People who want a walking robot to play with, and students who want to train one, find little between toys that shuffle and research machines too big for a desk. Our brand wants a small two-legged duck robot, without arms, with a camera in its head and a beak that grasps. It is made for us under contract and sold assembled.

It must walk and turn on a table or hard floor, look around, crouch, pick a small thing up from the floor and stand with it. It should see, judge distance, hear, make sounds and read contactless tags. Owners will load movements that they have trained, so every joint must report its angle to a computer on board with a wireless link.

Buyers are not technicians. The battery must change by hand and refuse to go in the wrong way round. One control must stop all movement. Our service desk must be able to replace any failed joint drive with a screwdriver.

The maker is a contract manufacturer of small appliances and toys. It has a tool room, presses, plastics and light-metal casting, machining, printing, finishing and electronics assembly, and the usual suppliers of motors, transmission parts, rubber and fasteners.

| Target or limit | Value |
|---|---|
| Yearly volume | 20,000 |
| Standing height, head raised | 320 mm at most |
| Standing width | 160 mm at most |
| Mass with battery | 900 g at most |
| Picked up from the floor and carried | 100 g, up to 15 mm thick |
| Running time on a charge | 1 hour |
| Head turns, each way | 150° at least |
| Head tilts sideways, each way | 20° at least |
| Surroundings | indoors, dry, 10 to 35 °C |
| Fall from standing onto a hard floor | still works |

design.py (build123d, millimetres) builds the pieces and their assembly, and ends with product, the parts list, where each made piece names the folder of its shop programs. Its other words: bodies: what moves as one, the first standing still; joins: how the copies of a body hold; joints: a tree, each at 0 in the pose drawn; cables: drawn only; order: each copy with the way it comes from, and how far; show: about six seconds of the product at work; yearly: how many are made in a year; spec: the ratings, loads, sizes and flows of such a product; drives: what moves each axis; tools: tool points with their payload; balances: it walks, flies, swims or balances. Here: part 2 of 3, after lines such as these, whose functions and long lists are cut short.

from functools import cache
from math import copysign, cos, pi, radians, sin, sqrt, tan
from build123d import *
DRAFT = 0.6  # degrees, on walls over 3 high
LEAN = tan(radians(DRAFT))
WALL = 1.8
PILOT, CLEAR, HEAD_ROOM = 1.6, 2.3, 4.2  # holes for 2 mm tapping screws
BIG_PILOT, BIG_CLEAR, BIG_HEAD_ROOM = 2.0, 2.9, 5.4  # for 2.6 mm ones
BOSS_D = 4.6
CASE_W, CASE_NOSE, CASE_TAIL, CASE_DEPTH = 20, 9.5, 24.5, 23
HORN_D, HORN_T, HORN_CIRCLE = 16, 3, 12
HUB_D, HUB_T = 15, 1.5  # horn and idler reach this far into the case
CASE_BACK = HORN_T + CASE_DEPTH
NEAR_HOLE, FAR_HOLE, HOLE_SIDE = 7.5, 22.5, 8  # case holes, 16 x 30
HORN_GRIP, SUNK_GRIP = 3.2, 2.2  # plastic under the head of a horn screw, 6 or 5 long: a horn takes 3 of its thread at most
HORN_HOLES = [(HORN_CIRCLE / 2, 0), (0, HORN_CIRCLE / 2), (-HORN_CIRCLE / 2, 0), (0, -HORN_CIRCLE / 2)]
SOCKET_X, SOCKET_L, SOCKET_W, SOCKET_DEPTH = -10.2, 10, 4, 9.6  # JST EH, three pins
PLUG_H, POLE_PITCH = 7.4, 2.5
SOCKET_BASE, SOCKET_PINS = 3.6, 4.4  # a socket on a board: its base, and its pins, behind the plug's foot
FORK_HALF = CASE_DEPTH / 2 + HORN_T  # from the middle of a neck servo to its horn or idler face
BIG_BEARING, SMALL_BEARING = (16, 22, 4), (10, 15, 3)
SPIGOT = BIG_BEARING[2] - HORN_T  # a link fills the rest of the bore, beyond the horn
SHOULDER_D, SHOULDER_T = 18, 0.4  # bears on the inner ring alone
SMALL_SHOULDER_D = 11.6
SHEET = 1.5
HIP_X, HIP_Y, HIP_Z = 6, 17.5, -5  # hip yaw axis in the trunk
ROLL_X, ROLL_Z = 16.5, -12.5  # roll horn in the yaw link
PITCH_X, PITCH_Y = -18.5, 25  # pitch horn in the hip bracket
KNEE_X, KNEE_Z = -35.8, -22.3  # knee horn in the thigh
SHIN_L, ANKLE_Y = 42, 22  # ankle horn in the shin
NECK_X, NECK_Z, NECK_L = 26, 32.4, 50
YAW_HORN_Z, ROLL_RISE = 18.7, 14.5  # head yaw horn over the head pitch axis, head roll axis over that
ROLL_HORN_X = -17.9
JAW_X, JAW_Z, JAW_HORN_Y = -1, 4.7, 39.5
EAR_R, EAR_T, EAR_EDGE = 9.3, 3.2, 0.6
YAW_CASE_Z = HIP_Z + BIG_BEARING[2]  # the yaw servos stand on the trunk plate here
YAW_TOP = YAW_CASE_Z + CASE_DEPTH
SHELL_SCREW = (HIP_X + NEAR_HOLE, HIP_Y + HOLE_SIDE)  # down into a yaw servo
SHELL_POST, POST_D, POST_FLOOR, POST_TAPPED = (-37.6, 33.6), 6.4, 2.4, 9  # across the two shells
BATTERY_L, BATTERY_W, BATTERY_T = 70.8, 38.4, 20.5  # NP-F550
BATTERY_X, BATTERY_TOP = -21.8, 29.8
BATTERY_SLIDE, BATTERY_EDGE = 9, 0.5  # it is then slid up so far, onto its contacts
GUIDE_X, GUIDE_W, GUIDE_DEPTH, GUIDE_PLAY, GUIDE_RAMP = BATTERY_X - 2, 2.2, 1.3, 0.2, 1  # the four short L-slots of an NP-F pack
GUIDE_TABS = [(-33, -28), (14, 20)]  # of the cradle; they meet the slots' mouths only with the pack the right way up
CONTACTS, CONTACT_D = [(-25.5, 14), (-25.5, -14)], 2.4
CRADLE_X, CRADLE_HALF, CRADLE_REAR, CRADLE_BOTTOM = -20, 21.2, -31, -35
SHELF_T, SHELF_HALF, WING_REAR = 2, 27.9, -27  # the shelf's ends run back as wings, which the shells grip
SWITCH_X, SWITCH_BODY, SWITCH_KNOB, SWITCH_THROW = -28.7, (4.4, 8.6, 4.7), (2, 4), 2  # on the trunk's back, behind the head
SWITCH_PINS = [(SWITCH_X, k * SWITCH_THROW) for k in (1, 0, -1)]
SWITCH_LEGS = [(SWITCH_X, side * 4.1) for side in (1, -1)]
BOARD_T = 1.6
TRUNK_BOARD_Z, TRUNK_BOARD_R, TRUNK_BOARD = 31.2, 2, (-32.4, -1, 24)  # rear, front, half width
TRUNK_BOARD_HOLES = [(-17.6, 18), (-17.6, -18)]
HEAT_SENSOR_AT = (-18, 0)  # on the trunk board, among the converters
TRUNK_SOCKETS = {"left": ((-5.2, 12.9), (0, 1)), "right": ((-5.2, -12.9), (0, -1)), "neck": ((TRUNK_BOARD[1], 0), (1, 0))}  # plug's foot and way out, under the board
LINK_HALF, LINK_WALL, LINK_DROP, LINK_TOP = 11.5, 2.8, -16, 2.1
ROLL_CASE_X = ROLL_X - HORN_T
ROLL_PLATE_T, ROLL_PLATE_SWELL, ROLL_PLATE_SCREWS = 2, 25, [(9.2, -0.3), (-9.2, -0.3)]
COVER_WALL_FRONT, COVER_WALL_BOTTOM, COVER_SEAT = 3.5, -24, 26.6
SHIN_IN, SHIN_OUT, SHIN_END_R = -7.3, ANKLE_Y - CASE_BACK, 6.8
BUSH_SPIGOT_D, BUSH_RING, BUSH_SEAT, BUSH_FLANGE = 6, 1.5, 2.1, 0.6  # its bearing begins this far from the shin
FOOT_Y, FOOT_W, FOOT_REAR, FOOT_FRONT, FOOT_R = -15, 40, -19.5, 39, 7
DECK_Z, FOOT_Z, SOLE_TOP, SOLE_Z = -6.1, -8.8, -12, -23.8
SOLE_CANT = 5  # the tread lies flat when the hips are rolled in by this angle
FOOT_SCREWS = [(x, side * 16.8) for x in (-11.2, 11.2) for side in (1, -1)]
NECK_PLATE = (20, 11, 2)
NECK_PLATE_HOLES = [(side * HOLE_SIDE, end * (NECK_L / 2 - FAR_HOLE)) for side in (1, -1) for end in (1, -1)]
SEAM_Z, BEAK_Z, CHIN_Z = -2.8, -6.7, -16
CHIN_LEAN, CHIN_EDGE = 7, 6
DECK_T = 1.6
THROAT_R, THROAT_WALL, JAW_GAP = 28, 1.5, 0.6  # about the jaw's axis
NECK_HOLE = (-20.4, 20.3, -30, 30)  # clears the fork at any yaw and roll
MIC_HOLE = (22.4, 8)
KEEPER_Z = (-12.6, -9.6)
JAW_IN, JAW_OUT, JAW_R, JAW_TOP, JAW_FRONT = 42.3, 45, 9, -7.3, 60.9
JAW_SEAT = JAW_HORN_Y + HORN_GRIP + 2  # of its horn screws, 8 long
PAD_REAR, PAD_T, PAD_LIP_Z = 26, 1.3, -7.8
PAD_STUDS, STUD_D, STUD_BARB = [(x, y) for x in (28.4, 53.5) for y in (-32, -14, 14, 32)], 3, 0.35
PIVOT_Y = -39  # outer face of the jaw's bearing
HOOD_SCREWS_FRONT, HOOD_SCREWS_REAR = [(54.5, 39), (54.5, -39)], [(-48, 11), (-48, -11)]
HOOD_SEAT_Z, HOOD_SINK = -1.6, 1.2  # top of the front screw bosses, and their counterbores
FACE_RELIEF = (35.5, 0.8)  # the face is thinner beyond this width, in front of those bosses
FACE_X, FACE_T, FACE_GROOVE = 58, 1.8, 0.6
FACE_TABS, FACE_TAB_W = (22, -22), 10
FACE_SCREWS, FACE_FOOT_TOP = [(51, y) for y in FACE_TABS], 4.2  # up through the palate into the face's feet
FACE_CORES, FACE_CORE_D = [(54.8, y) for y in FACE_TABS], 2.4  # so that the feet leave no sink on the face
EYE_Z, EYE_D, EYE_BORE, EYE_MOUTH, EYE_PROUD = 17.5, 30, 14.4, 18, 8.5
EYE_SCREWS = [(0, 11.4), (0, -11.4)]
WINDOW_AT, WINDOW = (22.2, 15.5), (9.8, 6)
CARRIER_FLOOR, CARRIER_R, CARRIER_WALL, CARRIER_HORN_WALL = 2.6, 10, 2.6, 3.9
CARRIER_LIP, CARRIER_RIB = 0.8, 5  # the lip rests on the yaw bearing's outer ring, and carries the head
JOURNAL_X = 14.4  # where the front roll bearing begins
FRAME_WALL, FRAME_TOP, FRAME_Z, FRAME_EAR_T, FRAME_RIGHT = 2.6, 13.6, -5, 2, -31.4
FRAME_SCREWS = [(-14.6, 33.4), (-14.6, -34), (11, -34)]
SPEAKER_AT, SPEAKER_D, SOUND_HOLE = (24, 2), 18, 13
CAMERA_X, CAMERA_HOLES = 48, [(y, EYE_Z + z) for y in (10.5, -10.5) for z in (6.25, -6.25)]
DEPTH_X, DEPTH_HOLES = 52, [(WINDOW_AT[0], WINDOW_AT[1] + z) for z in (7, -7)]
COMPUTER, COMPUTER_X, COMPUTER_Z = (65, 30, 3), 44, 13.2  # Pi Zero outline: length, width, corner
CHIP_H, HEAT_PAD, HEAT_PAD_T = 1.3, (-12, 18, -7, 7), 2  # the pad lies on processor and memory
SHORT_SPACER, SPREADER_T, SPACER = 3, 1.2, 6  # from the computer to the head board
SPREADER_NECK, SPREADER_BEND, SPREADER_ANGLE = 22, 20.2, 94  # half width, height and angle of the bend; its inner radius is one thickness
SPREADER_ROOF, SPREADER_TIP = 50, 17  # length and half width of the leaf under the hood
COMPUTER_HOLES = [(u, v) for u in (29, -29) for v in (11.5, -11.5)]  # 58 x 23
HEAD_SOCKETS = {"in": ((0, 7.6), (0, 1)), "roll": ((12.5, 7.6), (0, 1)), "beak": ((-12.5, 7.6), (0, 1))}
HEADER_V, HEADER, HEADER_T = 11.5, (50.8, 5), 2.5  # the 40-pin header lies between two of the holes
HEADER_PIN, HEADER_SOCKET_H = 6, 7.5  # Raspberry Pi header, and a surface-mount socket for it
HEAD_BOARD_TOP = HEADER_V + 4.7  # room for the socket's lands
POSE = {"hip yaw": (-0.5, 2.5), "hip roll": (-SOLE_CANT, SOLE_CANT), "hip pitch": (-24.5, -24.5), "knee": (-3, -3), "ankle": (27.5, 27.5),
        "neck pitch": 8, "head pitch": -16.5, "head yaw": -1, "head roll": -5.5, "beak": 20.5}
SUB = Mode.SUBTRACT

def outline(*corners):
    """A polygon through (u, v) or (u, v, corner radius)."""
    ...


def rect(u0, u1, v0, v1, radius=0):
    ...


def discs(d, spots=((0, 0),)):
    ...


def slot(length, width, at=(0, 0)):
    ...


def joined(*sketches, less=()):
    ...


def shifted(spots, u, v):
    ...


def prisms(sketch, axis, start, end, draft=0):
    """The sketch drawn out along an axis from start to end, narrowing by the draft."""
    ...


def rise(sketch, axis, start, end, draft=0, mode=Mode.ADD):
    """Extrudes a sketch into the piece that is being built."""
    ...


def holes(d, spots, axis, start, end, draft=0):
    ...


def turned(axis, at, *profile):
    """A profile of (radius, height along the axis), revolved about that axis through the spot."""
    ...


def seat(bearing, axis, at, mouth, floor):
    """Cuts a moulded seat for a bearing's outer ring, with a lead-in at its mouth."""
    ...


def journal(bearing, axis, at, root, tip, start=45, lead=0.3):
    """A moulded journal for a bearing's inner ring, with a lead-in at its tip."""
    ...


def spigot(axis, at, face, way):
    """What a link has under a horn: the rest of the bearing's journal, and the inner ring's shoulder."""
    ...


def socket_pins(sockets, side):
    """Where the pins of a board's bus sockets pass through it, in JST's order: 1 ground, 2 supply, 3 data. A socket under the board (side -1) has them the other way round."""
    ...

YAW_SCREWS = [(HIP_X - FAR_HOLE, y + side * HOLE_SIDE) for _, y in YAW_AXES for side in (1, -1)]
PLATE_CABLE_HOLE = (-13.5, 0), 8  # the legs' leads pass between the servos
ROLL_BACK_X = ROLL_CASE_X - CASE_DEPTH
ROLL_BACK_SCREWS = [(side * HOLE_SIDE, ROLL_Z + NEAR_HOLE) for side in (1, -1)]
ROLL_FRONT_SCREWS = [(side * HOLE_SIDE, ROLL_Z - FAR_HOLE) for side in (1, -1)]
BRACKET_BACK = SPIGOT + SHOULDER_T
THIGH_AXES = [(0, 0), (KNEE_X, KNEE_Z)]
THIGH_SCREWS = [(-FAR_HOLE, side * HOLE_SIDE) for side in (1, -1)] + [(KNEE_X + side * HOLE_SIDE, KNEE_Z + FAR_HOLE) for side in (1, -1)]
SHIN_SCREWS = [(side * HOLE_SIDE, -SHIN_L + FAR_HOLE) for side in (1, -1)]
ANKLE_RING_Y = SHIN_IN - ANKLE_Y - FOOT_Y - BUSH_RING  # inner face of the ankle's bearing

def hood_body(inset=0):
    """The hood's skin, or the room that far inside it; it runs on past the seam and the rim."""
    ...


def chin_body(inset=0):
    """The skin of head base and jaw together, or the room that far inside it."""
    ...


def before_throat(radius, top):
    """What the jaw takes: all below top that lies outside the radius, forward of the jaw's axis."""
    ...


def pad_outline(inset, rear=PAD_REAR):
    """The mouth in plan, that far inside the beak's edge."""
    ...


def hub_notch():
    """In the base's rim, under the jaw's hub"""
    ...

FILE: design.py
def make_head_base():
    palate, floor, cheek = SEAM_Z - DECK_T, CHIN_Z + WALL, JAW_IN - 0.5
    with BuildPart() as base:
        add(chin_body())
        add(before_throat(THROAT_R, BEAK_Z), mode=SUB)
        for side in (1, -1):  # flats for the jaw's arms
            with BuildPart(mode=SUB):
                rise(outline((side * cheek, SEAM_Z), (side * 50, SEAM_Z), (side * 50, CHIN_Z), (side * (cheek - 0.2), CHIN_Z)), "X", -20, 40)
                rise(outline((19.4, SEAM_Z), (19.5, BEAK_Z), (41, BEAK_Z), (41, SEAM_Z)), "Y", -60, 60, mode=SUB)
        with BuildPart(mode=SUB):
            add(chin_body(WALL))
            add(before_throat(THROAT_R - THROAT_WALL, 0), mode=SUB)
            rise(rect(-70, 40, 1.5 - cheek, cheek - 1.5), "Z", SEAM_Z, CHIN_Z, DRAFT, Mode.INTERSECT)
        add(hub_notch(), mode=SUB)
        rise(pad_outline(1.4), "Z", BEAK_Z, palate, mode=SUB)
        rise(rect(*NECK_HOLE, 6), "Z", CHIN_Z, KEEPER_Z[1], mode=SUB)
        with BuildPart():  # keeps the front roll bearing in its seat
            rise(rect(FRAME_FRONT + 0.25, NECK_HOLE[1] + 0.7, -3, 3), "Z", *KEEPER_Z)
            add(before_throat(THROAT_R - 0.2, 0), mode=SUB)
        with BuildPart():  # bosses, and the ledge under the jaw's bearing
            rise(discs(BOSS_D + 0.2, FRAME_SCREWS), "Z", CHIN_Z, FRAME_Z - FRAME_EAR_T, DRAFT)
            rise(discs(POST_D + 0.5, HOOD_SCREWS_REAR), "Z", CHIN_Z, SEAM_Z, DRAFT)
            rise(rect(JAW_X - 1.2, JAW_X + 1.2, -cheek + 0.5, PIVOT_Y + SMALL_BEARING[2] + 0.2), "Z", CHIN_Z, SEAM_Z, DRAFT)
            add(chin_body(WALL / 2), mode=Mode.INTERSECT)
        for x, y in HOOD_SCREWS_FRONT:
            rise(rect(x - 3, FACE_X - FACE_T + FACE_RELIEF[1] - 0.2, y - 3, y + 3, 0.5), "Z", SEAM_Z, HOOD_SEAT_Z)
        for x, y in FACE_SCREWS:
            rise(rect(x - 3.2, x + 3.2, y - 3, y + 3, 0.5), "Z", SEAM_Z, HOOD_SEAT_Z)
        holes(PILOT, FRAME_SCREWS, "Z", FRAME_Z - FRAME_EAR_T, floor, DRAFT)
        holes(CLEAR, HOOD_SCREWS_FRONT + HOOD_SCREWS_REAR + FACE_SCREWS, "Z", CHIN_Z, 0)
        holes(HEAD_ROOM - 0.2, HOOD_SCREWS_FRONT + FACE_SCREWS, "Z", palate, palate + HOOD_SINK)
        holes(HEAD_ROOM + 0.3, HOOD_SCREWS_REAR, "Z", CHIN_Z, SEAM_Z - POST_FLOOR, DRAFT)
        holes(2.2, [MIC_HOLE], "Z", CHIN_Z, SEAM_Z)
        holes(STUD_D, PAD_STUDS, "Z", palate, SEAM_Z)
        for y in FACE_TABS:
            rise(rect(FACE_X - FACE_T - 0.1, FACE_X + 0.1, y - FACE_TAB_W / 2 - 0.15, y + FACE_TAB_W / 2 + 0.15), "Z", palate, SEAM_Z, mode=SUB)
    return base.part


def make_upper_pad():
    palate = SEAM_Z - DECK_T
    with BuildPart() as pad:
        rise(pad_outline(1.5, PAD_REAR + 0.1), "Z", palate, PAD_LIP_Z, 2)
        rise(pad_outline(2.7, PAD_REAR - 8), "Z", PAD_LIP_Z, palate - PAD_T, 25, SUB)
        r = STUD_D / 2
        for at in PAD_STUDS:  # barbed: the pad pulls off to free the hood's screws
            add(turned("Z", at, (0, palate), (r - 0.05, palate), (r - 0.05, SEAM_Z), (r + STUD_BARB, SEAM_Z), (r + STUD_BARB, SEAM_Z + 0.5), (r - 0.5, SEAM_Z + 1.5), (0, SEAM_Z + 1.5)))
        holes(HEAD_ROOM, HOOD_SCREWS_FRONT + FACE_SCREWS, "Z", palate, palate - 0.6)  # over the screw heads
    return pad.part


JAW_BED = -8.2  # the lower pad lies on the jaw's ribs here
JAW_RIBS = [(25.8, 27.4), (54.6, 56)]


@cache
def jaw_body(inset=0):
    """The jaw's skin as a whole scoop, or the room that far inside it."""
    half, front, bottom = JAW_OUT - inset, JAW_FRONT - inset, CHIN_Z + inset
    with BuildPart() as body:
        rise(outline((-half, 20), (-half, JAW_TOP - 1, 20), (1 - half, bottom, CHIN_EDGE - 1 - inset), (half - 1, bottom, CHIN_EDGE - 1 - inset), (half, JAW_TOP - 1, 20), (half, 20)), "X", -15, 70)
        rise(outline((-15, 20), (-15, bottom), (front - 1, bottom, 2.6 - inset), (front, JAW_TOP), (front, 20)), "Y", -50, 50, mode=Mode.INTERSECT)
        with BuildPart(mode=SUB):  # rounds the front corners
            rise(rect(front - 6, 70, -50, 50), "Z", JAW_TOP + 1, CHIN_Z - 1)
            rise(rect(40, front + 0.2, -half - 0.3, half + 0.3, 3.4), "Z", JAW_TOP + 1, CHIN_Z - 1, 5.5, SUB)
    return body.part.solid()


def waisted(y0, y1):
    """A section that is narrowest at the height of the jaw's axis, so that both halves of the mould draw from it."""
    spread = 30 * LEAN
    return outline((y0 - spread, JAW_Z - 30), (y0, JAW_Z), (y0 - spread, JAW_Z + 30), (y1 + spread, JAW_Z + 30), (y1, JAW_Z), (y1 + spread, JAW_Z - 30))


def jaw_gap():
    """Room for the throat, between the jaw's arms."""
    with BuildPart() as gap:
        rise(discs(2 * (THROAT_R + JAW_GAP), [(JAW_X, JAW_Z)]), "Y", -50, 50)
        rise(waisted(-JAW_IN, JAW_IN), "X", -40, 40, mode=Mode.INTERSECT)
    return gap.part


def jaw_scallop(grow=0):
    """Under the jaw's rear edge: the fork turns in it while the beak is open"""
    return turned("Z", (0, 0), (0, JAW_TOP), (24.5 + grow, JAW_TOP), (33.6 + grow, CHIN_Z - 1), (0, CHIN_Z - 1))


def make_jaw():
    """Drawn shut, in the head's frame."""
    with BuildPart() as jaw:
        add(jaw_body())
        side = joined(discs(2 * JAW_R, [(JAW_X, JAW_Z)]), outline(
            (JAW_X - JAW_R, JAW_Z), (JAW_X - JAW_R + 0.5, -10.4, 7), (24, CHIN_Z - 0.2), (70, CHIN_Z - 0.2), (70, JAW_TOP), (13.4, JAW_TOP, 7), (JAW_X + JAW_R - 0.4, JAW_Z + 2.6)))
        rise(side, "Y", -50, 50, mode=Mode.INTERSECT)
        add(jaw_gap(), mode=SUB)
        rise(rect(JAW_X, JAW_RIBS[0][0], -36, 36, 5), "Z", JAW_TOP, CHIN_Z - 1, -DRAFT, SUB)  # clears the fork when the beak gapes
        add(jaw_scallop(), mode=SUB)
        with BuildPart(mode=SUB):  # hollow, with ribs under the pad
            add(jaw_body(WALL))
            add(jaw_scallop(2), mode=SUB)
            rise(rect(JAW_RIBS[0][1], 70, -50, 50), "Z", 0, CHIN_Z, DRAFT, Mode.INTERSECT)
            rise(rect(*JAW_RIBS[1], -50, 50), "Z", CHIN_Z, JAW_BED, DRAFT, SUB)
            for y in (-34, -16, 16, 34):
                rise(rect(JAW_RIBS[0][1] - 1, JAW_RIBS[1][0] + 0.5, y - 0.7, y + 0.7), "Z", CHIN_Z, JAW_BED, DRAFT, SUB)
        rise(discs(HORN_D + 1, [(JAW_X, JAW_Z)]), "Y", JAW_IN + 0.5, JAW_HORN_Y)
        pivot_holes = shifted(HORN_HOLES, JAW_X, JAW_Z)
        holes(CLEAR, pivot_holes, "Y", JAW_HORN_Y, JAW_OUT)
        holes(HEAD_ROOM - 0.2, pivot_holes, "Y", JAW_OUT, JAW_SEAT)
        holes(5.8, [(JAW_X, JAW_Z)], "Y", JAW_OUT, JAW_HORN_Y, DRAFT)
        # Ribbed neck and journal for the bearing on the right
        with BuildPart():
            rise(discs(SMALL_SHOULDER_D, [(JAW_X, JAW_Z)]), "Y", -JAW_IN - 0.5, PIVOT_Y)
            upright = outline(*shifted([(1.3, 0), (1.1, 7), (-1.1, 7), (-1.3, 0), (-1.1, -7), (1.1, -7)], JAW_X, JAW_Z))
            rise(joined(rect(JAW_X - 7, JAW_X + 7, JAW_Z - 1.2, JAW_Z + 1.2), upright), "Y", -JAW_IN - 0.5, PIVOT_Y, mode=Mode.INTERSECT)
        end = PIVOT_Y + SMALL_BEARING[2]
        add(journal(SMALL_BEARING, "Y", (JAW_X, JAW_Z), PIVOT_Y, end, start=0))
        rise(waisted(end - 0.01, JAW_HORN_Y + 0.01), "X", JAW_X - 10, JAW_X + 10, mode=SUB)
    return jaw.part


def make_lower_pad():
    with BuildPart() as pad:
        rise(pad_outline(3.8, JAW_RIBS[0][1] + 0.5), "Z", JAW_BED, JAW_TOP)
        rise(pad_outline(3.8, PAD_REAR + 0.4), "Z", JAW_TOP, SEAM_Z - DECK_T - PAD_T - 0.1, 8)
    return pad.part


STACK_HOLES = shifted(COMPUTER_HOLES, 0, COMPUTER_Z)


def make_face():
    back = FACE_X - FACE_T
    with BuildPart() as face:
        add(hood_body(WALL - FACE_GROOVE + 0.2))
        rise(rect(-50, 50, SEAM_Z, 50), "X", back, FACE_X, mode=Mode.INTERSECT)
        for y in FACE_TABS:
            rise(rect(y - FACE_TAB_W / 2, y + FACE_TAB_W / 2, SEAM_Z - DECK_T + 0.1, SEAM_Z), "X", back, FACE_X)
        # Posts for camera, depth module and computer
        for spots, end, d, pilot in ((CAMERA_HOLES, CAMERA_X, BOSS_D - 0.4, PILOT), (DEPTH_HOLES, DEPTH_X, BOSS_D - 0.4, PILOT), (STACK_HOLES, COMPUTER_X, 5.2, BIG_PILOT)):
            rise(discs(d, spots), "X", back, end, DRAFT)
            holes(pilot, spots, "X", end, back + 0.4, DRAFT)
        for x, y in FACE_SCREWS:  # feet
            rise(rect(y - BOSS_D / 2, y + BOSS_D / 2, HOOD_SEAT_Z - LEAN * (back - x), FACE_FOOT_TOP, 0.6), "X", back, x - 3.2, DRAFT)
        holes(PILOT, FACE_SCREWS, "Z", SEAM_Z, FACE_FOOT_TOP)
        holes(FACE_CORE_D, FACE_CORES, "Z", SEAM_Z, FACE_FOOT_TOP)
        for side in (1, -1):
            rise(rect(side * FACE_RELIEF[0], side * 50, SEAM_Z, 50), "X", back, back + FACE_RELIEF[1], mode=SUB)
        holes(EYE_BORE + 2.6, [(0, EYE_Z)], "X", back, FACE_X)
        holes(CLEAR, shifted(EYE_SCREWS, 0, EYE_Z), "X", back, FACE_X)
        rise(slot(*WINDOW, WINDOW_AT), "X", back, FACE_X, mode=SUB)
    return face.part


def make_eye_ring():
    """It stands on the face at z = 0."""
    r, bore, top = EYE_D / 2, EYE_BORE / 2, EYE_PROUD
    with BuildPart() as ring:
        add(turned("Z", (0, 0), (r, 0), (r - 0.2, top, 1.2), (EYE_MOUTH / 2, top), (bore, top - 2.4), (bore + 0.16, -FACE_T + 0.2), (bore + 1.14, -FACE_T + 0.2), (bore + 1.2, 0),
                   (bore + 1.5, 0), (bore + 1.6, top - 2.8), (EYE_MOUTH / 2 + 0.6, top - WALL), (r - 1.9, top - WALL), (r - 1.7, 0)))
        for u, v in EYE_SCREWS:
            rise(rect(u - 2, u + 2, v - 2.9, v + 2.5) if v > 0 else rect(u - 2, u + 2, v - 2.5, v + 2.9), "Z", top - WALL + 0.5, 0, DRAFT)
        holes(PILOT, EYE_SCREWS, "Z", 0, 6.4, DRAFT)
    return ring.part


def make_depth_window():
    """Its flange lies on the back of the face at z = 0."""
    length, width = WINDOW
    with BuildPart() as window:
        rise(slot(length + 2.4, width + 2.4), "Z", 0, -1.2)
        rise(slot(length - 0.2, width - 0.2), "Z", 0, 1.2)
    return window.part


CARRIER_Z = HORN_T - ROLL_RISE  # the head's yaw servo stands on the carrier here
CARRIER_HALF = 11.8
CARRIER_SCREWS = [(side * HOLE_SIDE, -FAR_HOLE) for side in (1, -1)]


def make_yaw_carrier():
    """Carries the yaw servo between the roll bearings, about the head's origin"""
    under, r = CARRIER_Z - CARRIER_FLOOR, CARRIER_R
    rear, front = ROLL_HORN_X + BRACKET_BACK, JOURNAL_X - SHOULDER_T
    with BuildPart() as carrier:
        rise(outline((rear, -r), (-CARRIER_HALF, -r - 3, 3), (-CARRIER_HALF, -CASE_TAIL - 0.6, 1.5), (CARRIER_HALF, -CASE_TAIL - 0.6, 1.5), (CARRIER_HALF, -r - 3, 3), (front, -r), (front, r), (5, 12.6, 6), (-5, 12.6, 6), (rear, r)), "Z", CARRIER_Z, under)
        rise(outline((11, CARRIER_Z), (13, CARRIER_Z), (13, CARRIER_Z - 1.1)), "X", -20, 20, mode=SUB)  # rolls past the beak servo
        for outer, inner in ((rear, rear + CARRIER_HORN_WALL), (front, front - CARRIER_WALL)):
            with BuildPart():
                rise(joined(discs(2 * r - 0.4), outline((-r, CARRIER_Z), (r, CARRIER_Z), (r - 0.2, 0), (0.2 - r, 0))), "X", outer, inner)
                lean = 0.12 if inner > outer else -0.12
                rise(outline((outer, CARRIER_Z), (inner, CARRIER_Z), (inner - 2 * lean, r + 1), (outer, r + 1)), "Y", -12, 12, mode=Mode.INTERSECT)
        spigot("X", (0, 0), ROLL_HORN_X, 1)
        end = JOURNAL_X + BIG_BEARING[2]
        rise(discs(SHOULDER_D), "X", front, JOURNAL_X)
        add(journal(BIG_BEARING, "X", (0, 0), JOURNAL_X, end, lead=0.4))
        holes(CLEAR, HORN_HOLES, "X", ROLL_HORN_X, 0)
        for u, v in HORN_HOLES:  # the driver reaches the roll horn's screws through these flutes
            holes(3.8, [(u * 1.04, v * 1.04)], "X", end, 0, DRAFT / 2)
        holes(5.4, [(0, 0)], "X", end, 0, DRAFT)
        for side in (1, -1):  # ribs along the servo's flanks
            with BuildPart():
                rise(outline((-CASE_TAIL, CARRIER_Z), (1 - r, CARRIER_Z), (1 - r, CARRIER_Z + CARRIER_RIB), (-16, CARRIER_Z + CARRIER_RIB, 3), (-CASE_TAIL, CARRIER_Z + 1.5, 1)), "X", side * 9, side * 13)
                rise(rect(side * (CASE_W / 2 + 0.1), side * (CARRIER_HALF - 0.1), 1 - CASE_TAIL, -r + 1), "Z", CARRIER_Z, 0, DRAFT, Mode.INTERSECT)
        rise(discs(BIG_BEARING[1] + 3), "Z", under, under - CARRIER_LIP)
        seat(BIG_BEARING, "Z", (0, 0), under - CARRIER_LIP, CARRIER_Z - CARRIER_LIP)
        holes(BIG_BEARING[1] - 2, [(0, 0)], "Z", under, CARRIER_Z)
        holes(CLEAR, CARRIER_SCREWS, "Z", under, CARRIER_Z)
    return carrier.part


FRAME_REAR = ROLL_HORN_X - HORN_T  # the roll servo lies on the frame here
FRAME_FRONT = JOURNAL_X + BIG_BEARING[2]
FRAME_LEFT = JAW_HORN_Y - CASE_BACK  # and the beak servo here
HEAD_ROLL_SCREWS = [(-FAR_HOLE, side * HOLE_SIDE) for side in (1, -1)]
BEAK_SCREWS = [(JAW_X + FAR_HOLE, JAW_Z + HOLE_SIDE), (JAW_X + FAR_HOLE, JAW_Z - HOLE_SIDE), (JAW_X - NEAR_HOLE, JAW_Z + HOLE_SIDE)]
BRIDGE_Z, BRIDGE_TOP = 10, 16


def frame_window():
    """The left wall bridges the carrier's swing."""
    return prisms(outline((FRAME_REAR + FRAME_WALL + 0.4, -20), (FRAME_FRONT - FRAME_WALL - 0.4, -20), (FRAME_FRONT - FRAME_WALL - 0.8, BRIDGE_Z, 1.5), (FRAME_REAR + FRAME_WALL + 0.8, BRIDGE_Z, 1.5)), "Y", FRAME_LEFT - 3, FRAME_LEFT + 0.5)


def make_head_frame():
    """Carries the roll and beak servos, the roll bearings and the speaker"""
    rear_in, front_in, left_in = FRAME_REAR + FRAME_WALL, FRAME_FRONT - FRAME_WALL, FRAME_LEFT - WALL
    ear_z = FRAME_Z - FRAME_EAR_T
    with BuildPart() as frame:
        # Rear wall: roll servo, its bearing, and the speaker
        with BuildPart():
            rise(outline((FRAME_RIGHT, ear_z), (-26, -11, 2), (-12, -13.2, 3), (12, -13.2, 3), (16, -8.5, 2), (33, -8.5, 3), (33, 11.5, 5), (FRAME_LEFT, FRAME_TOP), (-25, FRAME_TOP - 1, 4), (FRAME_RIGHT, 3)), "X", FRAME_REAR, rear_in)
            rise(outline((FRAME_REAR, -15), (rear_in - 0.1, -15), (rear_in, FRAME_Z), (rear_in - 0.22, 16), (FRAME_REAR, 16)), "Y", -40, 40, mode=Mode.INTERSECT)
        # Front wall: an arch over the front bearing, and a low beam to the right side
        with BuildPart():
            rise(outline((FRAME_RIGHT, FRAME_Z), (-14, FRAME_Z), (-12.6, -9.4), (11.6, -9.4), (FRAME_LEFT - 0.3, FRAME_Z), (FRAME_LEFT - 0.5, FRAME_TOP), (-13, FRAME_TOP, 6), (-16, 3, 3), (FRAME_RIGHT + 0.1, 3)), "X", front_in, FRAME_FRONT)
            rise(outline((FRAME_FRONT, -15), (front_in + 0.1, -15), (front_in, FRAME_Z), (front_in + 0.22, 16), (FRAME_FRONT, 16)), "Y", -40, 40, mode=Mode.INTERSECT)
        rise(rect(FRAME_REAR + 1, FRAME_FRONT - 1, FRAME_RIGHT, FRAME_RIGHT + 2), "Z", FRAME_Z, 3, DRAFT)
        # Left wall: the beak servo
        with BuildPart():
            rise(outline((FRAME_REAR + 1, FRAME_Z), (19, FRAME_Z), (20.6, -5.8), (22.6, -5.8), (24, -3.6), (23.8, BRIDGE_TOP, 3), (-12, BRIDGE_TOP), (FRAME_REAR + 1, FRAME_TOP - 0.4)), "Y", left_in, FRAME_LEFT)
            rise(outline((FRAME_LEFT, -6), (left_in, -6), (left_in + 0.24, 17), (FRAME_LEFT, 17)), "X", -30, 30, mode=Mode.INTERSECT)
            add(frame_window(), mode=SUB)
        # Ears on the base's bosses
        rise(rect(FRAME_REAR + 1, FRAME_FRONT - 1, FRAME_RIGHT, FRAME_RIGHT + 2), "Z", FRAME_Z, ear_z)
        for x, y in FRAME_SCREWS:
            rise(rect(FRAME_REAR + 1 if x < 0 and y > 0 else x - 2.8, x + 2.8, y - 2.6, y + (2.6 if y > 0 else 4), 1), "Z", FRAME_Z, ear_z)
        holes(CLEAR, FRAME_SCREWS, "Z", ear_z, FRAME_Z)
        seat(BIG_BEARING, "X", (0, 0), FRAME_REAR, 0)
        seat(BIG_BEARING, "X", (0, 0), FRAME_FRONT, 0)
        rise(rect(-8.2, 8.2, -15, 0), "X", front_in, FRAME_FRONT, mode=SUB)  # the carrier's journal comes up through here
        holes(CLEAR, HEAD_ROLL_SCREWS, "X", FRAME_REAR, rear_in)
        holes(SOUND_HOLE, [SPEAKER_AT], "X", FRAME_REAR, rear_in)
        holes(CLEAR, BEAK_SCREWS, "Y", left_in, FRAME_LEFT)
        rise(rect(JAW_X - SOCKET_X - 4, JAW_X - SOCKET_X + 4, left_in - 1, FRAME_LEFT + 1), "Z", BRIDGE_TOP, BRIDGE_Z + 1.9, DRAFT, SUB)  # for the beak servo's lead
    return frame.part

def make_head_board():
    length, width, corner = COMPUTER
    with BuildPart() as board:
        rise(rect(-length / 2, length / 2, -width / 2, HEAD_BOARD_TOP, corner), "Z", 0, BOARD_T)
        holes(2.8, COMPUTER_HOLES, "Z", 0, BOARD_T)
        holes(1, socket_pins(HEAD_SOCKETS.values(), 1), "Z", 0, BOARD_T)
    return board.part


SPREADER_SLOT = (HEADER[0] / 2 + 0.5, HEADER[1] / 2 + 0.4)  # half sizes, round the header's socket


def spreader_leg(top):
    """The corners of the spreader's upright part, from its top left round to its top right; it is cut away over the USB sockets."""
    half, low, notch = COMPUTER[0] / 2, -COMPUTER[1] / 2, SPREADER_SLOT[0]
    right = [(notch, HEAT_PAD[2] - 0.5, 1), (notch, low, 1), (half, low, 2), (half, -low, 3), (SPREADER_NECK, SPREADER_BEND - 1.5, 1), (SPREADER_NECK, top)]
    return [(-u, *rest) for u, *rest in right[::-1]] + right


def spreader_roof(start):
    """The corners of its leaf, which begins there."""
    right = [(SPREADER_NECK, start), (SPREADER_NECK, start + 6, 5), (SPREADER_TIP, start + SPREADER_ROOF, 4)]
    return right + [(-u, *rest) for u, *rest in right[::-1]]


def make_heat_spreader():
    """Clamped in the board stack, it leads the processor's heat up to a leaf under the hood"""
    t, turn = SPREADER_T, radians(SPREADER_ANGLE)
    with BuildPart() as spreader:
        rise(outline(*spreader_leg(SPREADER_BEND)), "Z", 0, t)
        revolve(spreader.faces().sort_by(Axis.Y)[-1], Axis((0, SPREADER_BEND, 2 * t), (1, 0, 0)), SPREADER_ANGLE)
        with BuildSketch(Plane((0, SPREADER_BEND + 2 * t * sin(turn), 2 * t * (1 - cos(turn))), x_dir=(1, 0, 0), z_dir=(0, -sin(turn), cos(turn)))):
            add(outline(*spreader_roof(0)))
        extrude(amount=t)
        rise(rect(-SPREADER_SLOT[0], SPREADER_SLOT[0], HEADER_V - SPREADER_SLOT[1], HEADER_V + SPREADER_SLOT[1], 0.8), "Z", 0, t, mode=SUB)
        holes(BIG_CLEAR, COMPUTER_HOLES, "Z", 0, t)
    return spreader.part


# Bought parts

CASE_HOLES = [(x, side * HOLE_SIDE) for x in (NEAR_HOLE, -FAR_HOLE) for side in (1, -1)]
SOCKET_Y = CASE_W / 2 - SOCKET_W / 2


def make_servo_case():
    half, front, back = CASE_W / 2, -HORN_T, -CASE_BACK
    with BuildPart() as case:
        rise(rect(-CASE_TAIL, CASE_NOSE, -half, half, 1.2), "Z", front, back)
        chamfer(case.faces().sort_by(Axis.Z)[0].edges() + case.faces().sort_by(Axis.Z)[-1].edges(), 0.4)
        for seam in (front - 3.6, back + 4):  # between the three parts of the case
            rise(joined(rect(-30, 15, -15, 15), less=[rect(0.15 - CASE_TAIL, CASE_NOSE - 0.15, 0.15 - half, half - 0.15, 1.05)]), "Z", seam, seam - 0.25, mode=SUB)
        for side in (1, -1):
            rise(rect(SOCKET_X - SOCKET_L / 2, SOCKET_X + SOCKET_L / 2, side * (half - SOCKET_W), side * half), "Z", back, back + SOCKET_DEPTH, mode=SUB)
            rise(rect(SOCKET_X - 3.5, SOCKET_X + 3.5, side * SOCKET_Y - 0.8, side * SOCKET_Y + 0.8), "Z", back, back + SOCKET_DEPTH + 3, mode=SUB)
            edge = side * (half - SOCKET_W)
            rise(outline((edge, back), (edge - side * 1.8, back), (edge, back + 1.8)), "X", SOCKET_X - 3.6, SOCKET_X + 3.6, mode=SUB)  # relief for the wires
            rise(discs(0.6, [(SOCKET_X + k * POLE_PITCH, side * SOCKET_Y) for k in (-1, 0, 1)]), "Z", back + SOCKET_DEPTH + 3, back + SOCKET_DEPTH - 5)  # pins
            for x in (NEAR_HOLE - 3.4, 3.4 - FAR_HOLE):  # the case's own screws, in their recesses
                y, floor = side * (half - 1.6), front - 2.4
                rise(joined(discs(3.4, [(x, y)]), rect(x - 1.7, x + 1.7, y, side * half)), "Z", front, floor, mode=SUB)
                add(turned("Z", (x, y), (0, floor), (1.45, floor), (1.45, floor + 1), (1, floor + 1.5), (0, floor + 1.5)))
                rise(joined(rect(x - 0.8, x + 0.8, y - 0.2, y + 0.2), rect(x - 0.2, x + 0.2, y - 0.8, y + 0.8)), "Z", front, floor + 0.8, mode=SUB)
        rise(rect(-18.6, -12, -7.4, 7.4, 0.6), "Z", front, front - 0.2, mode=SUB)  # label field
        holes(SHOULDER_D + 1, [(0, 0)], "Z", front, front - 0.15)
        holes(HUB_D + 0.1, [(0, 0)], "Z", front, front - HUB_T)
        holes(HUB_D + 0.1, [(0, 0)], "Z", back, back + HUB_T)
        holes(6.06, [(0, 0)], "Z", front, front - 9)
        holes(BIG_PILOT, [(0, 0)], "Z", back, back + 9)
        holes(PILOT, CASE_HOLES, "Z", front, back)
    return case.part


def make_servo_horn():
    """Its holes are drawn through"""
    r, hub = HORN_D / 2, -HORN_T - HUB_T + 0.05
    with BuildPart() as horn:
        add(turned("Z", (0, 0), (0, -1), (2.6, -1), (2.6, 0), (r - 0.2, 0), (r, -0.2), (r, 0.05 - HORN_T), (HUB_D / 2, 0.05 - HORN_T), (HUB_D / 2, hub), (3, hub), (3, -HORN_T - 8.9), (0, -HORN_T - 8.9)))
        holes(PILOT, HORN_HOLES, "Z", 0, hub)
    return horn.part


def make_servo_idler():
    r, hub = HORN_D / 2, -HORN_T - HUB_T + 0.05
    with BuildPart() as idler:
        add(turned("Z", (0, 0), (0, -1), (2.6, -1), (2.6, 0), (r - 0.2, 0), (r, -0.2), (r, 0.05 - HORN_T), (HUB_D / 2, 0.05 - HORN_T), (HUB_D / 2, hub), (0, hub)))
        holes(PILOT, HORN_HOLES, "Z", 0, hub)
    return idler.part


def make_bus_plug():
    """JST EH, three poles, standing on the floor of its socket."""
    with BuildPart() as plug:
        rise(rect(0.1 - SOCKET_L / 2, SOCKET_L / 2 - 0.1, 0.1 - SOCKET_W / 2, SOCKET_W / 2), "Z", 0, PLUG_H)
        rise(rect(-3.48, 3.48, -0.81, 0.81), "Z", 0, -2.8)  # the contacts grip
        for x in (-POLE_PITCH, 0, POLE_PITCH):
            rise(rect(x - 0.5, x + 0.5, SOCKET_W / 2 - 0.5, SOCKET_W / 2), "Z", 2.4, 5.6, mode=SUB)
            holes(0.7, [(x, 0)], "Z", -2.8, 5.2)
    return plug.part


def make_bus_socket():
    """JST EH, side entry. The plug stands on z = 0; the board lies against its -Y side."""
    half = SOCKET_W / 2
    with BuildPart() as socket:
        rise(rect(-SOCKET_L / 2, SOCKET_L / 2, -half, half), "Z", 0, -SOCKET_BASE)
        rise(rect(-3.5, 3.5, -0.8, 0.8), "Z", 0, -3, mode=SUB)
        for x in (-POLE_PITCH, 0, POLE_PITCH):
            rise(discs(0.8, [(x, 0)]), "Z", -SOCKET_BASE, -SOCKET_PINS)
            rise(discs(0.9, [(x, -SOCKET_PINS)]), "Y", 0.5, -half - BOARD_T - 0.8)
    return socket.part


def make_ring(bearing, outer):
    """One ring of a thin ball bearing; the shield goes with the outer one."""
    bore, outside, width = bearing[0] / 2, bearing[1] / 2, bearing[2]
    step = (outside - bore) / 3
    with BuildPart() as ring:
        if outer:
            add(turned("Z", (0, 0), (bore + step + 0.05, 0.3), (outside - step * 0.8, 0.3), (outside - step * 0.8, 0), (outside - 0.15, 0), (outside, 0.15), (outside, width - 0.15),
                       (outside - 0.15, width), (outside - step * 0.8, width), (outside - step * 0.8, width - 0.3), (bore + step + 0.05, width - 0.3)))
        else:
            add(turned("Z", (0, 0), (bore, 0), (bore + step, 0), (bore + step, width), (bore, width)))
    return ring.part


def make_screw(d, length):
    """Pan head tapping screw with a cross recess."""
    r, head = d * 0.95, d * 0.83
    with BuildPart() as screw:
        add(turned("Z", (0, 0), (0, -length), (0.1 * d, -length), (d / 2, 0.8 * d - length), (d / 2, 0), (r, 0), (r, 0.58 * head), (0.68 * r, head), (0, head)))
        rise(joined(rect(-0.5 * d, 0.5 * d, -0.11 * d, 0.11 * d), rect(-0.11 * d, 0.11 * d, -0.5 * d, 0.5 * d)), "Z", head, head * 0.5, mode=SUB)
    return screw.part


def make_battery():
    """NP-F550, standing, with its two contact sockets in the top end, and two short L-slots in each flank."""
    with BuildPart() as battery:
        rise(outline((BATTERY_X, -BATTERY_W / 2, 1), (BATTERY_X, BATTERY_W / 2, 1), (BATTERY_X - BATTERY_T, BATTERY_W / 2, 7), (BATTERY_X - BATTERY_T, -BATTERY_W / 2, 7)), "Z", BATTERY_TOP - BATTERY_L, BATTERY_TOP)
        chamfer(battery.faces().sort_by(Axis.Z)[0].edges() + battery.faces().sort_by(Axis.Z)[-1].edges(), BATTERY_EDGE)
        holes(CONTACT_D, CONTACTS, "Z", BATTERY_TOP, BATTERY_TOP - 6)
        for low, high in GUIDE_TABS:
            mouth, end = low + BATTERY_SLIDE - 1, high + BATTERY_SLIDE + 1
            bent = outline((GUIDE_X - GUIDE_W, low - 1), (GUIDE_X, low - 1), (GUIDE_X, mouth), (BATTERY_X, mouth), (BATTERY_X, end), (GUIDE_X - GUIDE_W, end))
            for side in (1, -1):
                rise(bent, "Y", side * (BATTERY_W / 2 - GUIDE_DEPTH), side * BATTERY_W, mode=SUB)
    return battery.part


def make_contact_pin():
    """Its collar lies under the board at z = 0."""
    with BuildPart() as pin:
        add(turned("Z", (0, 0), (0, 2.4), (0.75, 2.4), (0.75, 0), (1.6, 0), (1.6, -0.8), (CONTACT_D / 2, -0.8), (CONTACT_D / 2, -5.6), (0.7, -6.4), (0, -6.4)))
    return pin.part


def make_power_switch():
    """Its body stands on the trunk board at z = 0."""
    length, width, height = SWITCH_BODY
    knob = SWITCH_KNOB[0] / 2
    with BuildPart() as switch:
        rise(rect(-length / 2, length / 2, -width / 2, width / 2), "Z", 0, height)
        rise(rect(-knob - 0.05, knob + 0.05, -knob - SWITCH_THROW / 2, knob + SWITCH_THROW / 2), "Z", height, height - 2, mode=SUB)
        rise(joined(discs(0.7, shifted(SWITCH_PINS, -SWITCH_X, 0)), discs(1.4, shifted(SWITCH_LEGS, -SWITCH_X, 0))), "Z", 0, -BOARD_T - 0.6)
    return switch.part


def make_power_knob():
    """The switch's slider, from the top of its body."""
    half, height = SWITCH_KNOB[0] / 2, SWITCH_KNOB[1]
    with BuildPart() as knob:
        rise(rect(-half, half, -half, half), "Z", -2, height)
        chamfer(knob.faces().sort_by(Axis.Z)[-1].edges(), 0.3)
    return knob.part


def make_temperature_sensor():
    """SOT-23; it stands on the trunk board at z = 0."""
    with BuildPart() as sensor:
        rise(rect(-1.45, 1.45, -0.65, 0.65), "Z", 0, 1.1)
        rise(joined(rect(-1.15, -0.75, -1.2, 0), rect(0.75, 1.15, -1.2, 0), rect(-0.2, 0.2, 0, 1.2)), "Z", 0, 0.15)  # leads
    return sensor.part


def make_camera():
    """Its board lies on the posts at z = 0; M12 lens."""
    with BuildPart() as camera:
        rise(rect(-12.5, 12.5, -10, 10, 1.5), "Z", 0, -1)
        holes(2.2, shifted(CAMERA_HOLES, 0, -EYE_Z), "Z", 0, -1)
        rise(rect(-7, 7, -7, 7, 1), "Z", 0, 5)
        add(turned("Z", (0, 0), (0, 5), (6, 5), (6, 11.5), (7, 11.5), (7, 16.2), (5.4, 16.4), (5.2, 15.9), (4.6, 15.9), (2.8, 17, 6), (0, 17.1)))
    return camera.part


def make_depth_module():
    with BuildPart() as module:
        rise(rect(-4.1, 4.1, -9.5, 9.5, 1), "Z", 0, -1)
        holes(2.2, shifted(DEPTH_HOLES, -WINDOW_AT[0], -WINDOW_AT[1]), "Z", 0, -1)
        rise(rect(-3.2, 3.2, -1.5, 1.5), "Z", 0, 1.8)
    return module.part


def header_outline():
    length, width = HEADER
    return rect(-length / 2, length / 2, HEADER_V - width / 2, HEADER_V + width / 2)


def header_pins():
    """2 x 20 at 2.54 pitch."""
    with BuildSketch() as pins:
        with Locations((0, HEADER_V)), GridLocations(2.54, 2.54, 20, 2):
            Rectangle(0.64, 0.64)
    return pins.sketch


def make_header_socket():
    """It hangs under the head board at z = 0; Raspberry Pi header."""
    with BuildPart() as socket:
        rise(header_outline(), "Z", 0, -HEADER_SOCKET_H)
        rise(header_pins(), "Z", -0.8, -HEADER_SOCKET_H, mode=SUB)
    return socket.part


def make_grommet():
    """Split on one side. The plate lies in its groove, from z = 0."""
    r = PLATE_CABLE_HOLE[1] / 2
    with BuildPart() as grommet:
        add(turned("Z", (0, 0), (r - 1, -1.2), (r + 0.2, -1.2), (r + 0.8, 0), (r, 0), (r, SHEET), (r + 1.2, SHEET), (r + 1.2, SHEET + 1.2, 0.6), (r - 1, SHEET + 1.2)))
        rise(rect(0, 2 * r, -0.1, 0.1), "Z", -2, SHEET + 2, mode=SUB)
    return grommet.part


def make_computer():
    length, width, corner = COMPUTER
    with BuildPart() as computer:
        rise(rect(-length / 2, length / 2, -width / 2, width / 2, corner), "Z", 0, BOARD_T)
        holes(2.8, COMPUTER_HOLES, "Z", 0, BOARD_T)
        rise(header_outline(), "Z", BOARD_T, BOARD_T + HEADER_T)
        rise(header_pins(), "Z", BOARD_T + HEADER_T, BOARD_T + HEADER_T + HEADER_PIN)
        rise(joined(rect(-12, 3, -7, 7), rect(6, 18, -6, 5), rect(-25, -15, -4, 6)), "Z", BOARD_T, BOARD_T + CHIP_H)  # processor, memory, radio
        rise(joined(rect(-25, -16, -15, -8), rect(9, 18, -15, -8)), "Z", BOARD_T, BOARD_T + 3.2)  # USB-C
        rise(rect(length / 2 - 4, length / 2 - 0.5, -8, 8), "Z", BOARD_T, BOARD_T + 1.2)  # socket for the camera's ribbon
    return computer.part


def make_spacer(length):
    with BuildPart() as spacer:
        rise(joined(discs(4.8), less=[discs(2.8)]), "Z", 0, length)
    return spacer.part


def make_heat_pad():
    """It sticks under the spreader at z = 0; the chips press 0.3 into it."""
    with BuildPart() as pad:
        rise(rect(*HEAT_PAD), "Z", 0, -HEAT_PAD_T)
    return pad.part


def make_speaker():
    with BuildPart() as speaker:
        add(turned("Z", (0, 0), (0, 0.8), (SPEAKER_D / 2 - 2, 0.4), (SPEAKER_D / 2 - 2, 0), (SPEAKER_D / 2, 0), (SPEAKER_D / 2, 2.2), (5, 2.6), (5, 4.2), (0, 4.2)))
    return speaker.part


def make_antenna():
    with BuildPart() as antenna:
        rise(rect(-10, 10, -6.5, 6.5, 1.5), "Z", 0, 0.4)
    return antenna.part


# Links and axes

X, Y, Z = Vector(1, 0, 0), Vector(0, 1, 0), Vector(0, 0, 1)
SIDES = {"left": 1, "right": -1}
HIP_PITCH, SHIN_PITCH, SPLAY = radians(POSE["hip pitch"][0]), radians(POSE["hip pitch"][0] + POSE["knee"][0]), radians(SOLE_CANT)
LEG_DROP = KNEE_X * sin(HIP_PITCH) - KNEE_Z * cos(HIP_PITCH) + SHIN_L * cos(SHIN_PITCH) - SOLE_Z  # from the roll axis to the middle of the tread
TRUNK_HEIGHT = LEG_DROP * cos(SPLAY) + (PITCH_Y + ANKLE_Y + FOOT_Y) * sin(SPLAY) - HIP_Z - ROLL_Z
FRAMES = {"trunk": Pos(0, 0, TRUNK_HEIGHT) * Rot(0, 0, -90)}
JOINTS, DRIVES, JOINS = [], [], []
PLACES, BODIES = {}, {"trunk": []}
SERVO_RATED, SERVO_PEAK, SERVO_SPEED = 0.12, 0.6, 738  # N m and degrees a second, on 6 V


def spot(body, *at):
    return (FRAMES[body] * Pos(*at)).position


def way(body, direction):
    return spot(body, *direction) - spot(body, 0, 0, 0)


def link(body, joint, parent, at, axis, angle, low, high):
    """A link on a driven hinge; low and high count from upright."""
    FRAMES[body] = FRAMES[parent] * Pos(*at) * Rot(*(axis * angle))
    BODIES[body] = []
    JOINTS.append({"name": joint, "type": "hinge", "on": parent, "moves": body, "at": spot(body, 0, 0, 0), "axis": way(body, axis), "range": [low - angle, high - angle]})


for k, (hand, s) in enumerate(SIDES.items()):
    link(f"{hand} yaw link", f"{hand} hip yaw", "trunk", (HIP_X, s * HIP_Y, HIP_Z), Z, POSE["hip yaw"][k], *sorted((-30 * s, 25 * s)))
    link(f"{hand} hip", f"{hand} hip roll", f"{hand} yaw link", (ROLL_X, 0, ROLL_Z), X, POSE["hip roll"][k], -22, 22)
    link(f"{hand} thigh", f"{hand} hip pitch", f"{hand} hip", (PITCH_X, s * PITCH_Y, 0), Y, POSE["hip pitch"][k], -90, 90)
    link(f"{hand} shin", f"{hand} knee", f"{hand} thigh", (KNEE_X, 0, KNEE_Z), Y, POSE["knee"][k], -90, 90)
    link(f"{hand} foot", f"{hand} ankle", f"{hand} shin", (0, s * ANKLE_Y, -SHIN_L), Y, POSE["ankle"][k], -69, 90)  # the servo would go on to -90, but at -70 its case lies on the toe
link("neck", "neck pitch", "trunk", (NECK_X, 0, NECK_Z), Y, POSE["neck pitch"], -60, 90)
link("fork", "head pitch", "neck", (0, 0, NECK_L), Y, POSE["head pitch"], -90, 90)
link("carrier", "head yaw", "fork", (0, 0, YAW_HORN_Z + ROLL_RISE), Z, POSE["head yaw"], -170, 170)
link("head", "head roll", "carrier", (0, 0, 0), X, POSE["head roll"], -25, 25)
link("jaw", "beak", "head", (JAW_X, 0, JAW_Z), Y, POSE["beak"], 0, 30)
FRAMES["power knob"], BODIES["power knob"] = FRAMES["trunk"] * Pos(SWITCH_X, SWITCH_THROW / 2, TRUNK_BOARD_Z + BOARD_T + SWITCH_BODY[2]), []  # on


# Copies, joins and the order of assembly

def facing(at, z, x=None):
    return Plane(at, x_dir=x or (Y if abs(z.X) else X), z_dir=z).location


def copy(piece, body, place=Location()):
    PLACES.setdefault(piece, []).append(FRAMES[body] * place)
    BODIES[body].append(name := f"{piece}-{len(PLACES[piece])}")
    return name


def step(copies, body, direction, travel=60):
    return {"put": copies if isinstance(copies, list) else [copies], "from": way(body, direction), "travel": travel}


def screws(size, body, axis, spots, level, side, travel=20):
    """Screws along an axis, their heads at that level and toward that side; the step that drives them."""
    head = {"X": X, "Y": Y, "Z": Z}[axis] * side
    levels = [level(u, v) if callable(level) else level for u, v in spots]
    points = [{"X": (w, u, v), "Y": (u, w, v), "Z": (u, v, w)}[axis] for (u, v), w in zip(spots, levels)]
    return step([copy(size, body, facing(point, head)) for point in points], body, head, travel)


def servo(joint, body, at, out, nose, driven, horn_at, sockets=(1, -1), idler=False):
    """A servo on a body with its plugs, and its horn on the body that it drives: the group, and the case."""
    place = facing(at, out, nose)
    case, horn = copy("Servo case", body, place), copy("Servo horn", driven, facing(horn_at, out, nose) * Rot(0, 0, 45 * (joint == "head yaw")))
    DRIVES.append({"joint": joint, "by": [case, horn], "rated": SERVO_RATED, "peak": SERVO_PEAK, "speed": SERVO_SPEED})
    plugs = [copy("Bus plug", body, place * facing((SOCKET_X, side * SOCKET_Y, SOCKET_DEPTH - CASE_BACK), -Z, X * -side)) for side in sockets]
    JOINS.extend([plug, case, "press"] for plug in plugs)  # spring contacts and a friction lock hold a plug, and it pulls out by hand
    steps = [{"put": [case, horn]}, step(plugs, body, -out, 20)]
    if idler:
        steps.append(step(copy("Servo idler", driven, facing(Vector(horn_at) - out * 2 * FORK_HALF, -out, nose)), body, -out, 20))
    return {"group": f"{joint} servo", "steps": steps}, case


def bearing(size, outer_body, outer_at, inner_body, inner_at, axis, housing=None, shaft=None):
    """Both rings, which begin at the spots and lie along the axis."""
    outer = copy(f"{size} outer ring", outer_body, facing(outer_at, axis))
    inner = copy(f"{size} inner ring", inner_body, facing(inner_at, axis))
    JOINS.extend([ring, mate, "press"] for ring, mate in ((outer, housing), (inner, shaft)) if mate)
    return [outer, inner]


def populated(name, body, place, sockets, side):
    """A board with its bus sockets on one side, and their plugs: the steps that build it aside. The plugs go in with their leads, once it is fitted"""
    board = copy(name, body, place)
    steps = [{"put": [board]}]
    for key, ((u, v), (du, dv)) in sockets.items():
        out = Vector(du, dv, 0)
        at = place * facing((u, v, BOARD_T * (side > 0) + side * SOCKET_W / 2), out, (Z * side).cross(out))
        socket, plug = copy("Bus socket", body, at), copy("Bus plug", body, at)
        JOINS.extend([[socket, board, "solder"], [plug, socket, "press"]])  # plugged in
        steps += [step(socket, body, turned_by(place, Z * side), 15), step(plug, body, turned_by(at, Z), 20)]
        SOCKETS[key] = (at * Pos(0, 0, PLUG_H - CRIMP_DEPTH)).position
    return board, steps


def turned_by(place, direction):
    return (place * Pos(direction)).position - place.position


def fitted(group, body, direction, travel=60):
    return [group, step("@" + group["group"], body, direction, travel)]


SOCKETS, CRIMP_DEPTH = {}, 0.8  # where the wires leave the plugs on the boards; they start this far inside a plug
S5, S6, S8, BRIGHT = "Screw 2x5", "Screw 2x6", "Screw 2x8", "Bright screw 2x8"


def hip_steps(hand, s, plate):
    """The yaw servo on the trunk plate, and under it the yaw link with the roll servo. Each bearing is pressed into its plate first, and centres the horn while the screws go in."""
    yaw, hip = f"{hand} yaw link", f"{hand} hip"
    yaw_servo, _ = servo(f"{hand} hip yaw", "trunk", (HIP_X, s * HIP_Y, HIP_Z + SPIGOT), -Z, X, yaw, (0, 0, SPIGOT))
    roll_servo, _ = servo(f"{hand} hip roll", yaw, (ROLL_X, 0, ROLL_Z), X, Z, hip, (0, 0, 0))
    yaw_link, roll_plate, bracket = copy("Yaw link", yaw), copy("Roll plate", yaw), copy("Hip bracket", hip, Rot(180 * (s < 0), 0, 0))
    roll_bearing = bearing("Large bearing", yaw, (ROLL_CASE_X, 0, ROLL_Z), hip, (-HORN_T, 0, 0), X, roll_plate, bracket)
    return [
        step(bearing("Large bearing", "trunk", (HIP_X, s * HIP_Y, HIP_Z), yaw, (0, 0, 0), Z, plate, yaw_link), "trunk", -Z),
        *fitted(yaw_servo, "trunk", Z),
        screws(S6, "trunk", "Z", [p for p in YAW_SCREWS if p[1] * s > 0], YAW_CASE_Z - SHEET, -1),
        step(yaw_link, yaw, -Z),
        screws(S5, yaw, "Z", HORN_HOLES, SPIGOT - SUNK_GRIP, -1),
        *fitted(roll_servo, yaw, X),
        screws(S8, yaw, "X", ROLL_BACK_SCREWS, lambda y, z: ROLL_BACK_X - LINK_WALL + LEAN * (ROLL_Z + CASE_NOSE - z), -1),
        *fitted({"group": f"{hand} roll plate", "steps": [{"put": [roll_plate]}, step(roll_bearing, yaw, X)]}, yaw, X),
        screws(S6, yaw, "X", ROLL_PLATE_SCREWS + ROLL_FRONT_SCREWS, ROLL_CASE_X + ROLL_PLATE_T, 1),
    ], bracket


def leg_steps(hand, s, bracket):
    """A leg from the hip bracket to the sole, built aside and hung on the roll horn."""
    hip, thigh, shin, foot = (f"{hand} {part}" for part in ("hip", "thigh", "shin", "foot"))
    out, right = Y * s, 180 * (s < 0)
    pitch_servo, _ = servo(f"{hand} hip pitch", thigh, (0, 0, 0), -out, X, hip, (PITCH_X, s * PITCH_Y, 0))
    knee_servo, _ = servo(f"{hand} knee", thigh, (KNEE_X, 0, KNEE_Z), -out, -Z, shin, (0, 0, 0))
    ankle_servo, _ = servo(f"{hand} ankle", shin, (0, s * ANKLE_Y, -SHIN_L), out, -Z, foot, (0, 0, 0), sockets=(1,))
    plate = copy("Thigh plate", thigh, facing((0, s * (HORN_T - SHEET / 2) + SHEET / 2, 0), -Y))
    blade = copy("Shin", shin, Rot(0, 0, right))
    middle = Pos(0, s * FOOT_Y, 0)
    ankle, foot_body, sole = copy(f"{hand.title()} ankle bracket", foot, middle), copy("Foot", foot, middle), copy(f"{hand.title()} sole", foot, middle)
    bush = copy("Ankle bush", shin, facing((0, s * SHIN_IN, -SHIN_L), -out))
    JOINS.append([sole, foot_body, "glue"])
    foot_ring = s * (FOOT_Y + ANKLE_RING_Y)
    lower = {"group": f"{hand} shin", "steps": [
        {"put": [blade]}, *fitted(ankle_servo, shin, out),
        screws(BRIGHT, shin, "Y", SHIN_SCREWS, s * SHIN_IN, -s)]}
    leg = {"group": f"{hand} leg", "steps": [
        {"put": [plate]},
        step(bearing("Large bearing", thigh, (0, -s * SPIGOT, 0), hip, (PITCH_X, s * (PITCH_Y - SPIGOT), 0), out, plate, bracket), thigh, -out),
        step(bearing("Large bearing", thigh, (KNEE_X, -s * SPIGOT, KNEE_Z), shin, (0, -s * SPIGOT, 0), out, plate, blade), thigh, -out),
        *fitted(pitch_servo, thigh, out), *fitted(knee_servo, thigh, out),
        screws(S6, thigh, "Y", THIGH_SCREWS, s * (HORN_T - SHEET), -s),
        *fitted(lower, shin, -out),
        screws(S6, shin, "Y", HORN_HOLES, -s * HORN_GRIP, -s),
        step(bracket, hip, -out),
        screws(S6, hip, "Y", shifted(HORN_HOLES, PITCH_X, 0), s * (PITCH_Y - HORN_GRIP), -s),
        step(ankle, foot, -Z),
        screws(S5, foot, "Y", HORN_HOLES, s * SUNK_GRIP, s),
        step(bearing("Small bearing", foot, (0, foot_ring, 0), shin, (0, s * ANKLE_Y + foot_ring, -SHIN_L), -out, ankle, bush), foot, -out),
        step(bush, shin, -out),
        screws("Screw 2.6x12", shin, "Y", [(0, -SHIN_L)], s * (SHIN_IN - BUSH_SEAT), -s),
        step(foot_body, foot, -Z),
        screws(S8, foot, "Z", shifted(FOOT_SCREWS, 0, s * FOOT_Y), SOLE_TOP, -1),
        step(sole, foot, -Z),
        step(copy(f"{hand.title()} thigh cover", thigh), thigh, out),
        screws("Bright screw 2.6x8", thigh, "Y", THIGH_AXES, s * COVER_SEAT, s)]}
    return [*fitted(leg, hip, X, 120), screws(S5, hip, "X", HORN_HOLES, SUNK_GRIP, 1)]


def trunk_steps():
    """Cradle and board on the yaw servos."""
    board, steps = populated("Trunk board", "trunk", Pos(0, 0, TRUNK_BOARD_Z), TRUNK_SOCKETS, -1)
    pins = [copy("Contact pin", "trunk", Pos(x, y, TRUNK_BOARD_Z)) for x, y in CONTACTS]
    switch = [copy("Power switch", "trunk", Pos(SWITCH_X, 0, TRUNK_BOARD_Z + BOARD_T)), copy("Power knob", "power knob")]
    JOINTS.append({"name": "power switch", "type": "slide", "on": "trunk", "moves": "power knob", "at": spot("power knob", 0, 0, 0), "axis": way("trunk", Y), "range": [-SWITCH_THROW, 0], "holds_by": switch})
    sensor = copy("Temperature sensor", "trunk", Pos(*HEAT_SENSOR_AT, TRUNK_BOARD_Z + BOARD_T))
    JOINS.extend([part, board, "solder"] for part in (*pins, switch[0], sensor))
    return [step(copy("Battery cradle", "trunk"), "trunk", -X),
            screws(S8, "trunk", "Z", YAW_SCREWS, lambda x, y: YAW_TOP + SHELF_T - LEAN * (x - CRADLE_X), 1),
            *fitted({"group": "trunk board", "steps": [*steps, step(pins, "trunk", -Z, 20), step([*switch, sensor], "trunk", Z, 20)]}, "trunk", Z),
            screws(S6, "trunk", "Z", TRUNK_BOARD_HOLES, TRUNK_BOARD_Z + BOARD_T, 1)]


def neck_steps():
    """Two servos end to end; the trunk's shells close on the lower one."""
    lower, _ = servo("neck pitch", "neck", (0, FORK_HALF, 0), Y, -Z, "trunk", (NECK_X, FORK_HALF, NECK_Z), idler=True)
    upper, _ = servo("head pitch", "neck", (0, FORK_HALF, NECK_L), Y, Z, "fork", (0, FORK_HALF, 0), idler=True)
    plates, shells = {}, {}
    for hand, s in SIDES.items():
        plates[s] = [step(copy("Neck plate", "neck", facing((0, s * CASE_DEPTH / 2, NECK_L / 2), Y * s)), "neck", Y * s)]
        for end in (-1, 1):
            plates[s].append(screws(S6, "neck", "Y", [(x, NECK_L / 2 + z) for x, z in NECK_PLATE_HOLES if z * end > 0], s * (CASE_DEPTH / 2 + NECK_PLATE[2]), s))
        shells[s] = [step(copy(f"{hand.title()} trunk shell", "trunk"), "trunk", Y * s),
                     screws(S8, "trunk", "Z", [(SHELL_SCREW[0], s * SHELL_SCREW[1])], YAW_TOP + POST_FLOOR, 1, 30),
                     screws(S6, "trunk", "Y", shifted(HORN_HOLES, NECK_X, NECK_Z), s * (FORK_HALF + EAR_T), s)]
    neck = {"group": "neck", "steps": [lower, {"put": ["@neck pitch servo"]}, *plates[1][:2], *fitted(upper, "neck", -Y), plates[1][2], *plates[-1]]}
    return [*shells[1][:2], *fitted(neck, "trunk", -Y), shells[1][2], *shells[-1], screws(S8, "trunk", "Y", [SHELL_POST], POST_FLOOR, 1, 45)]
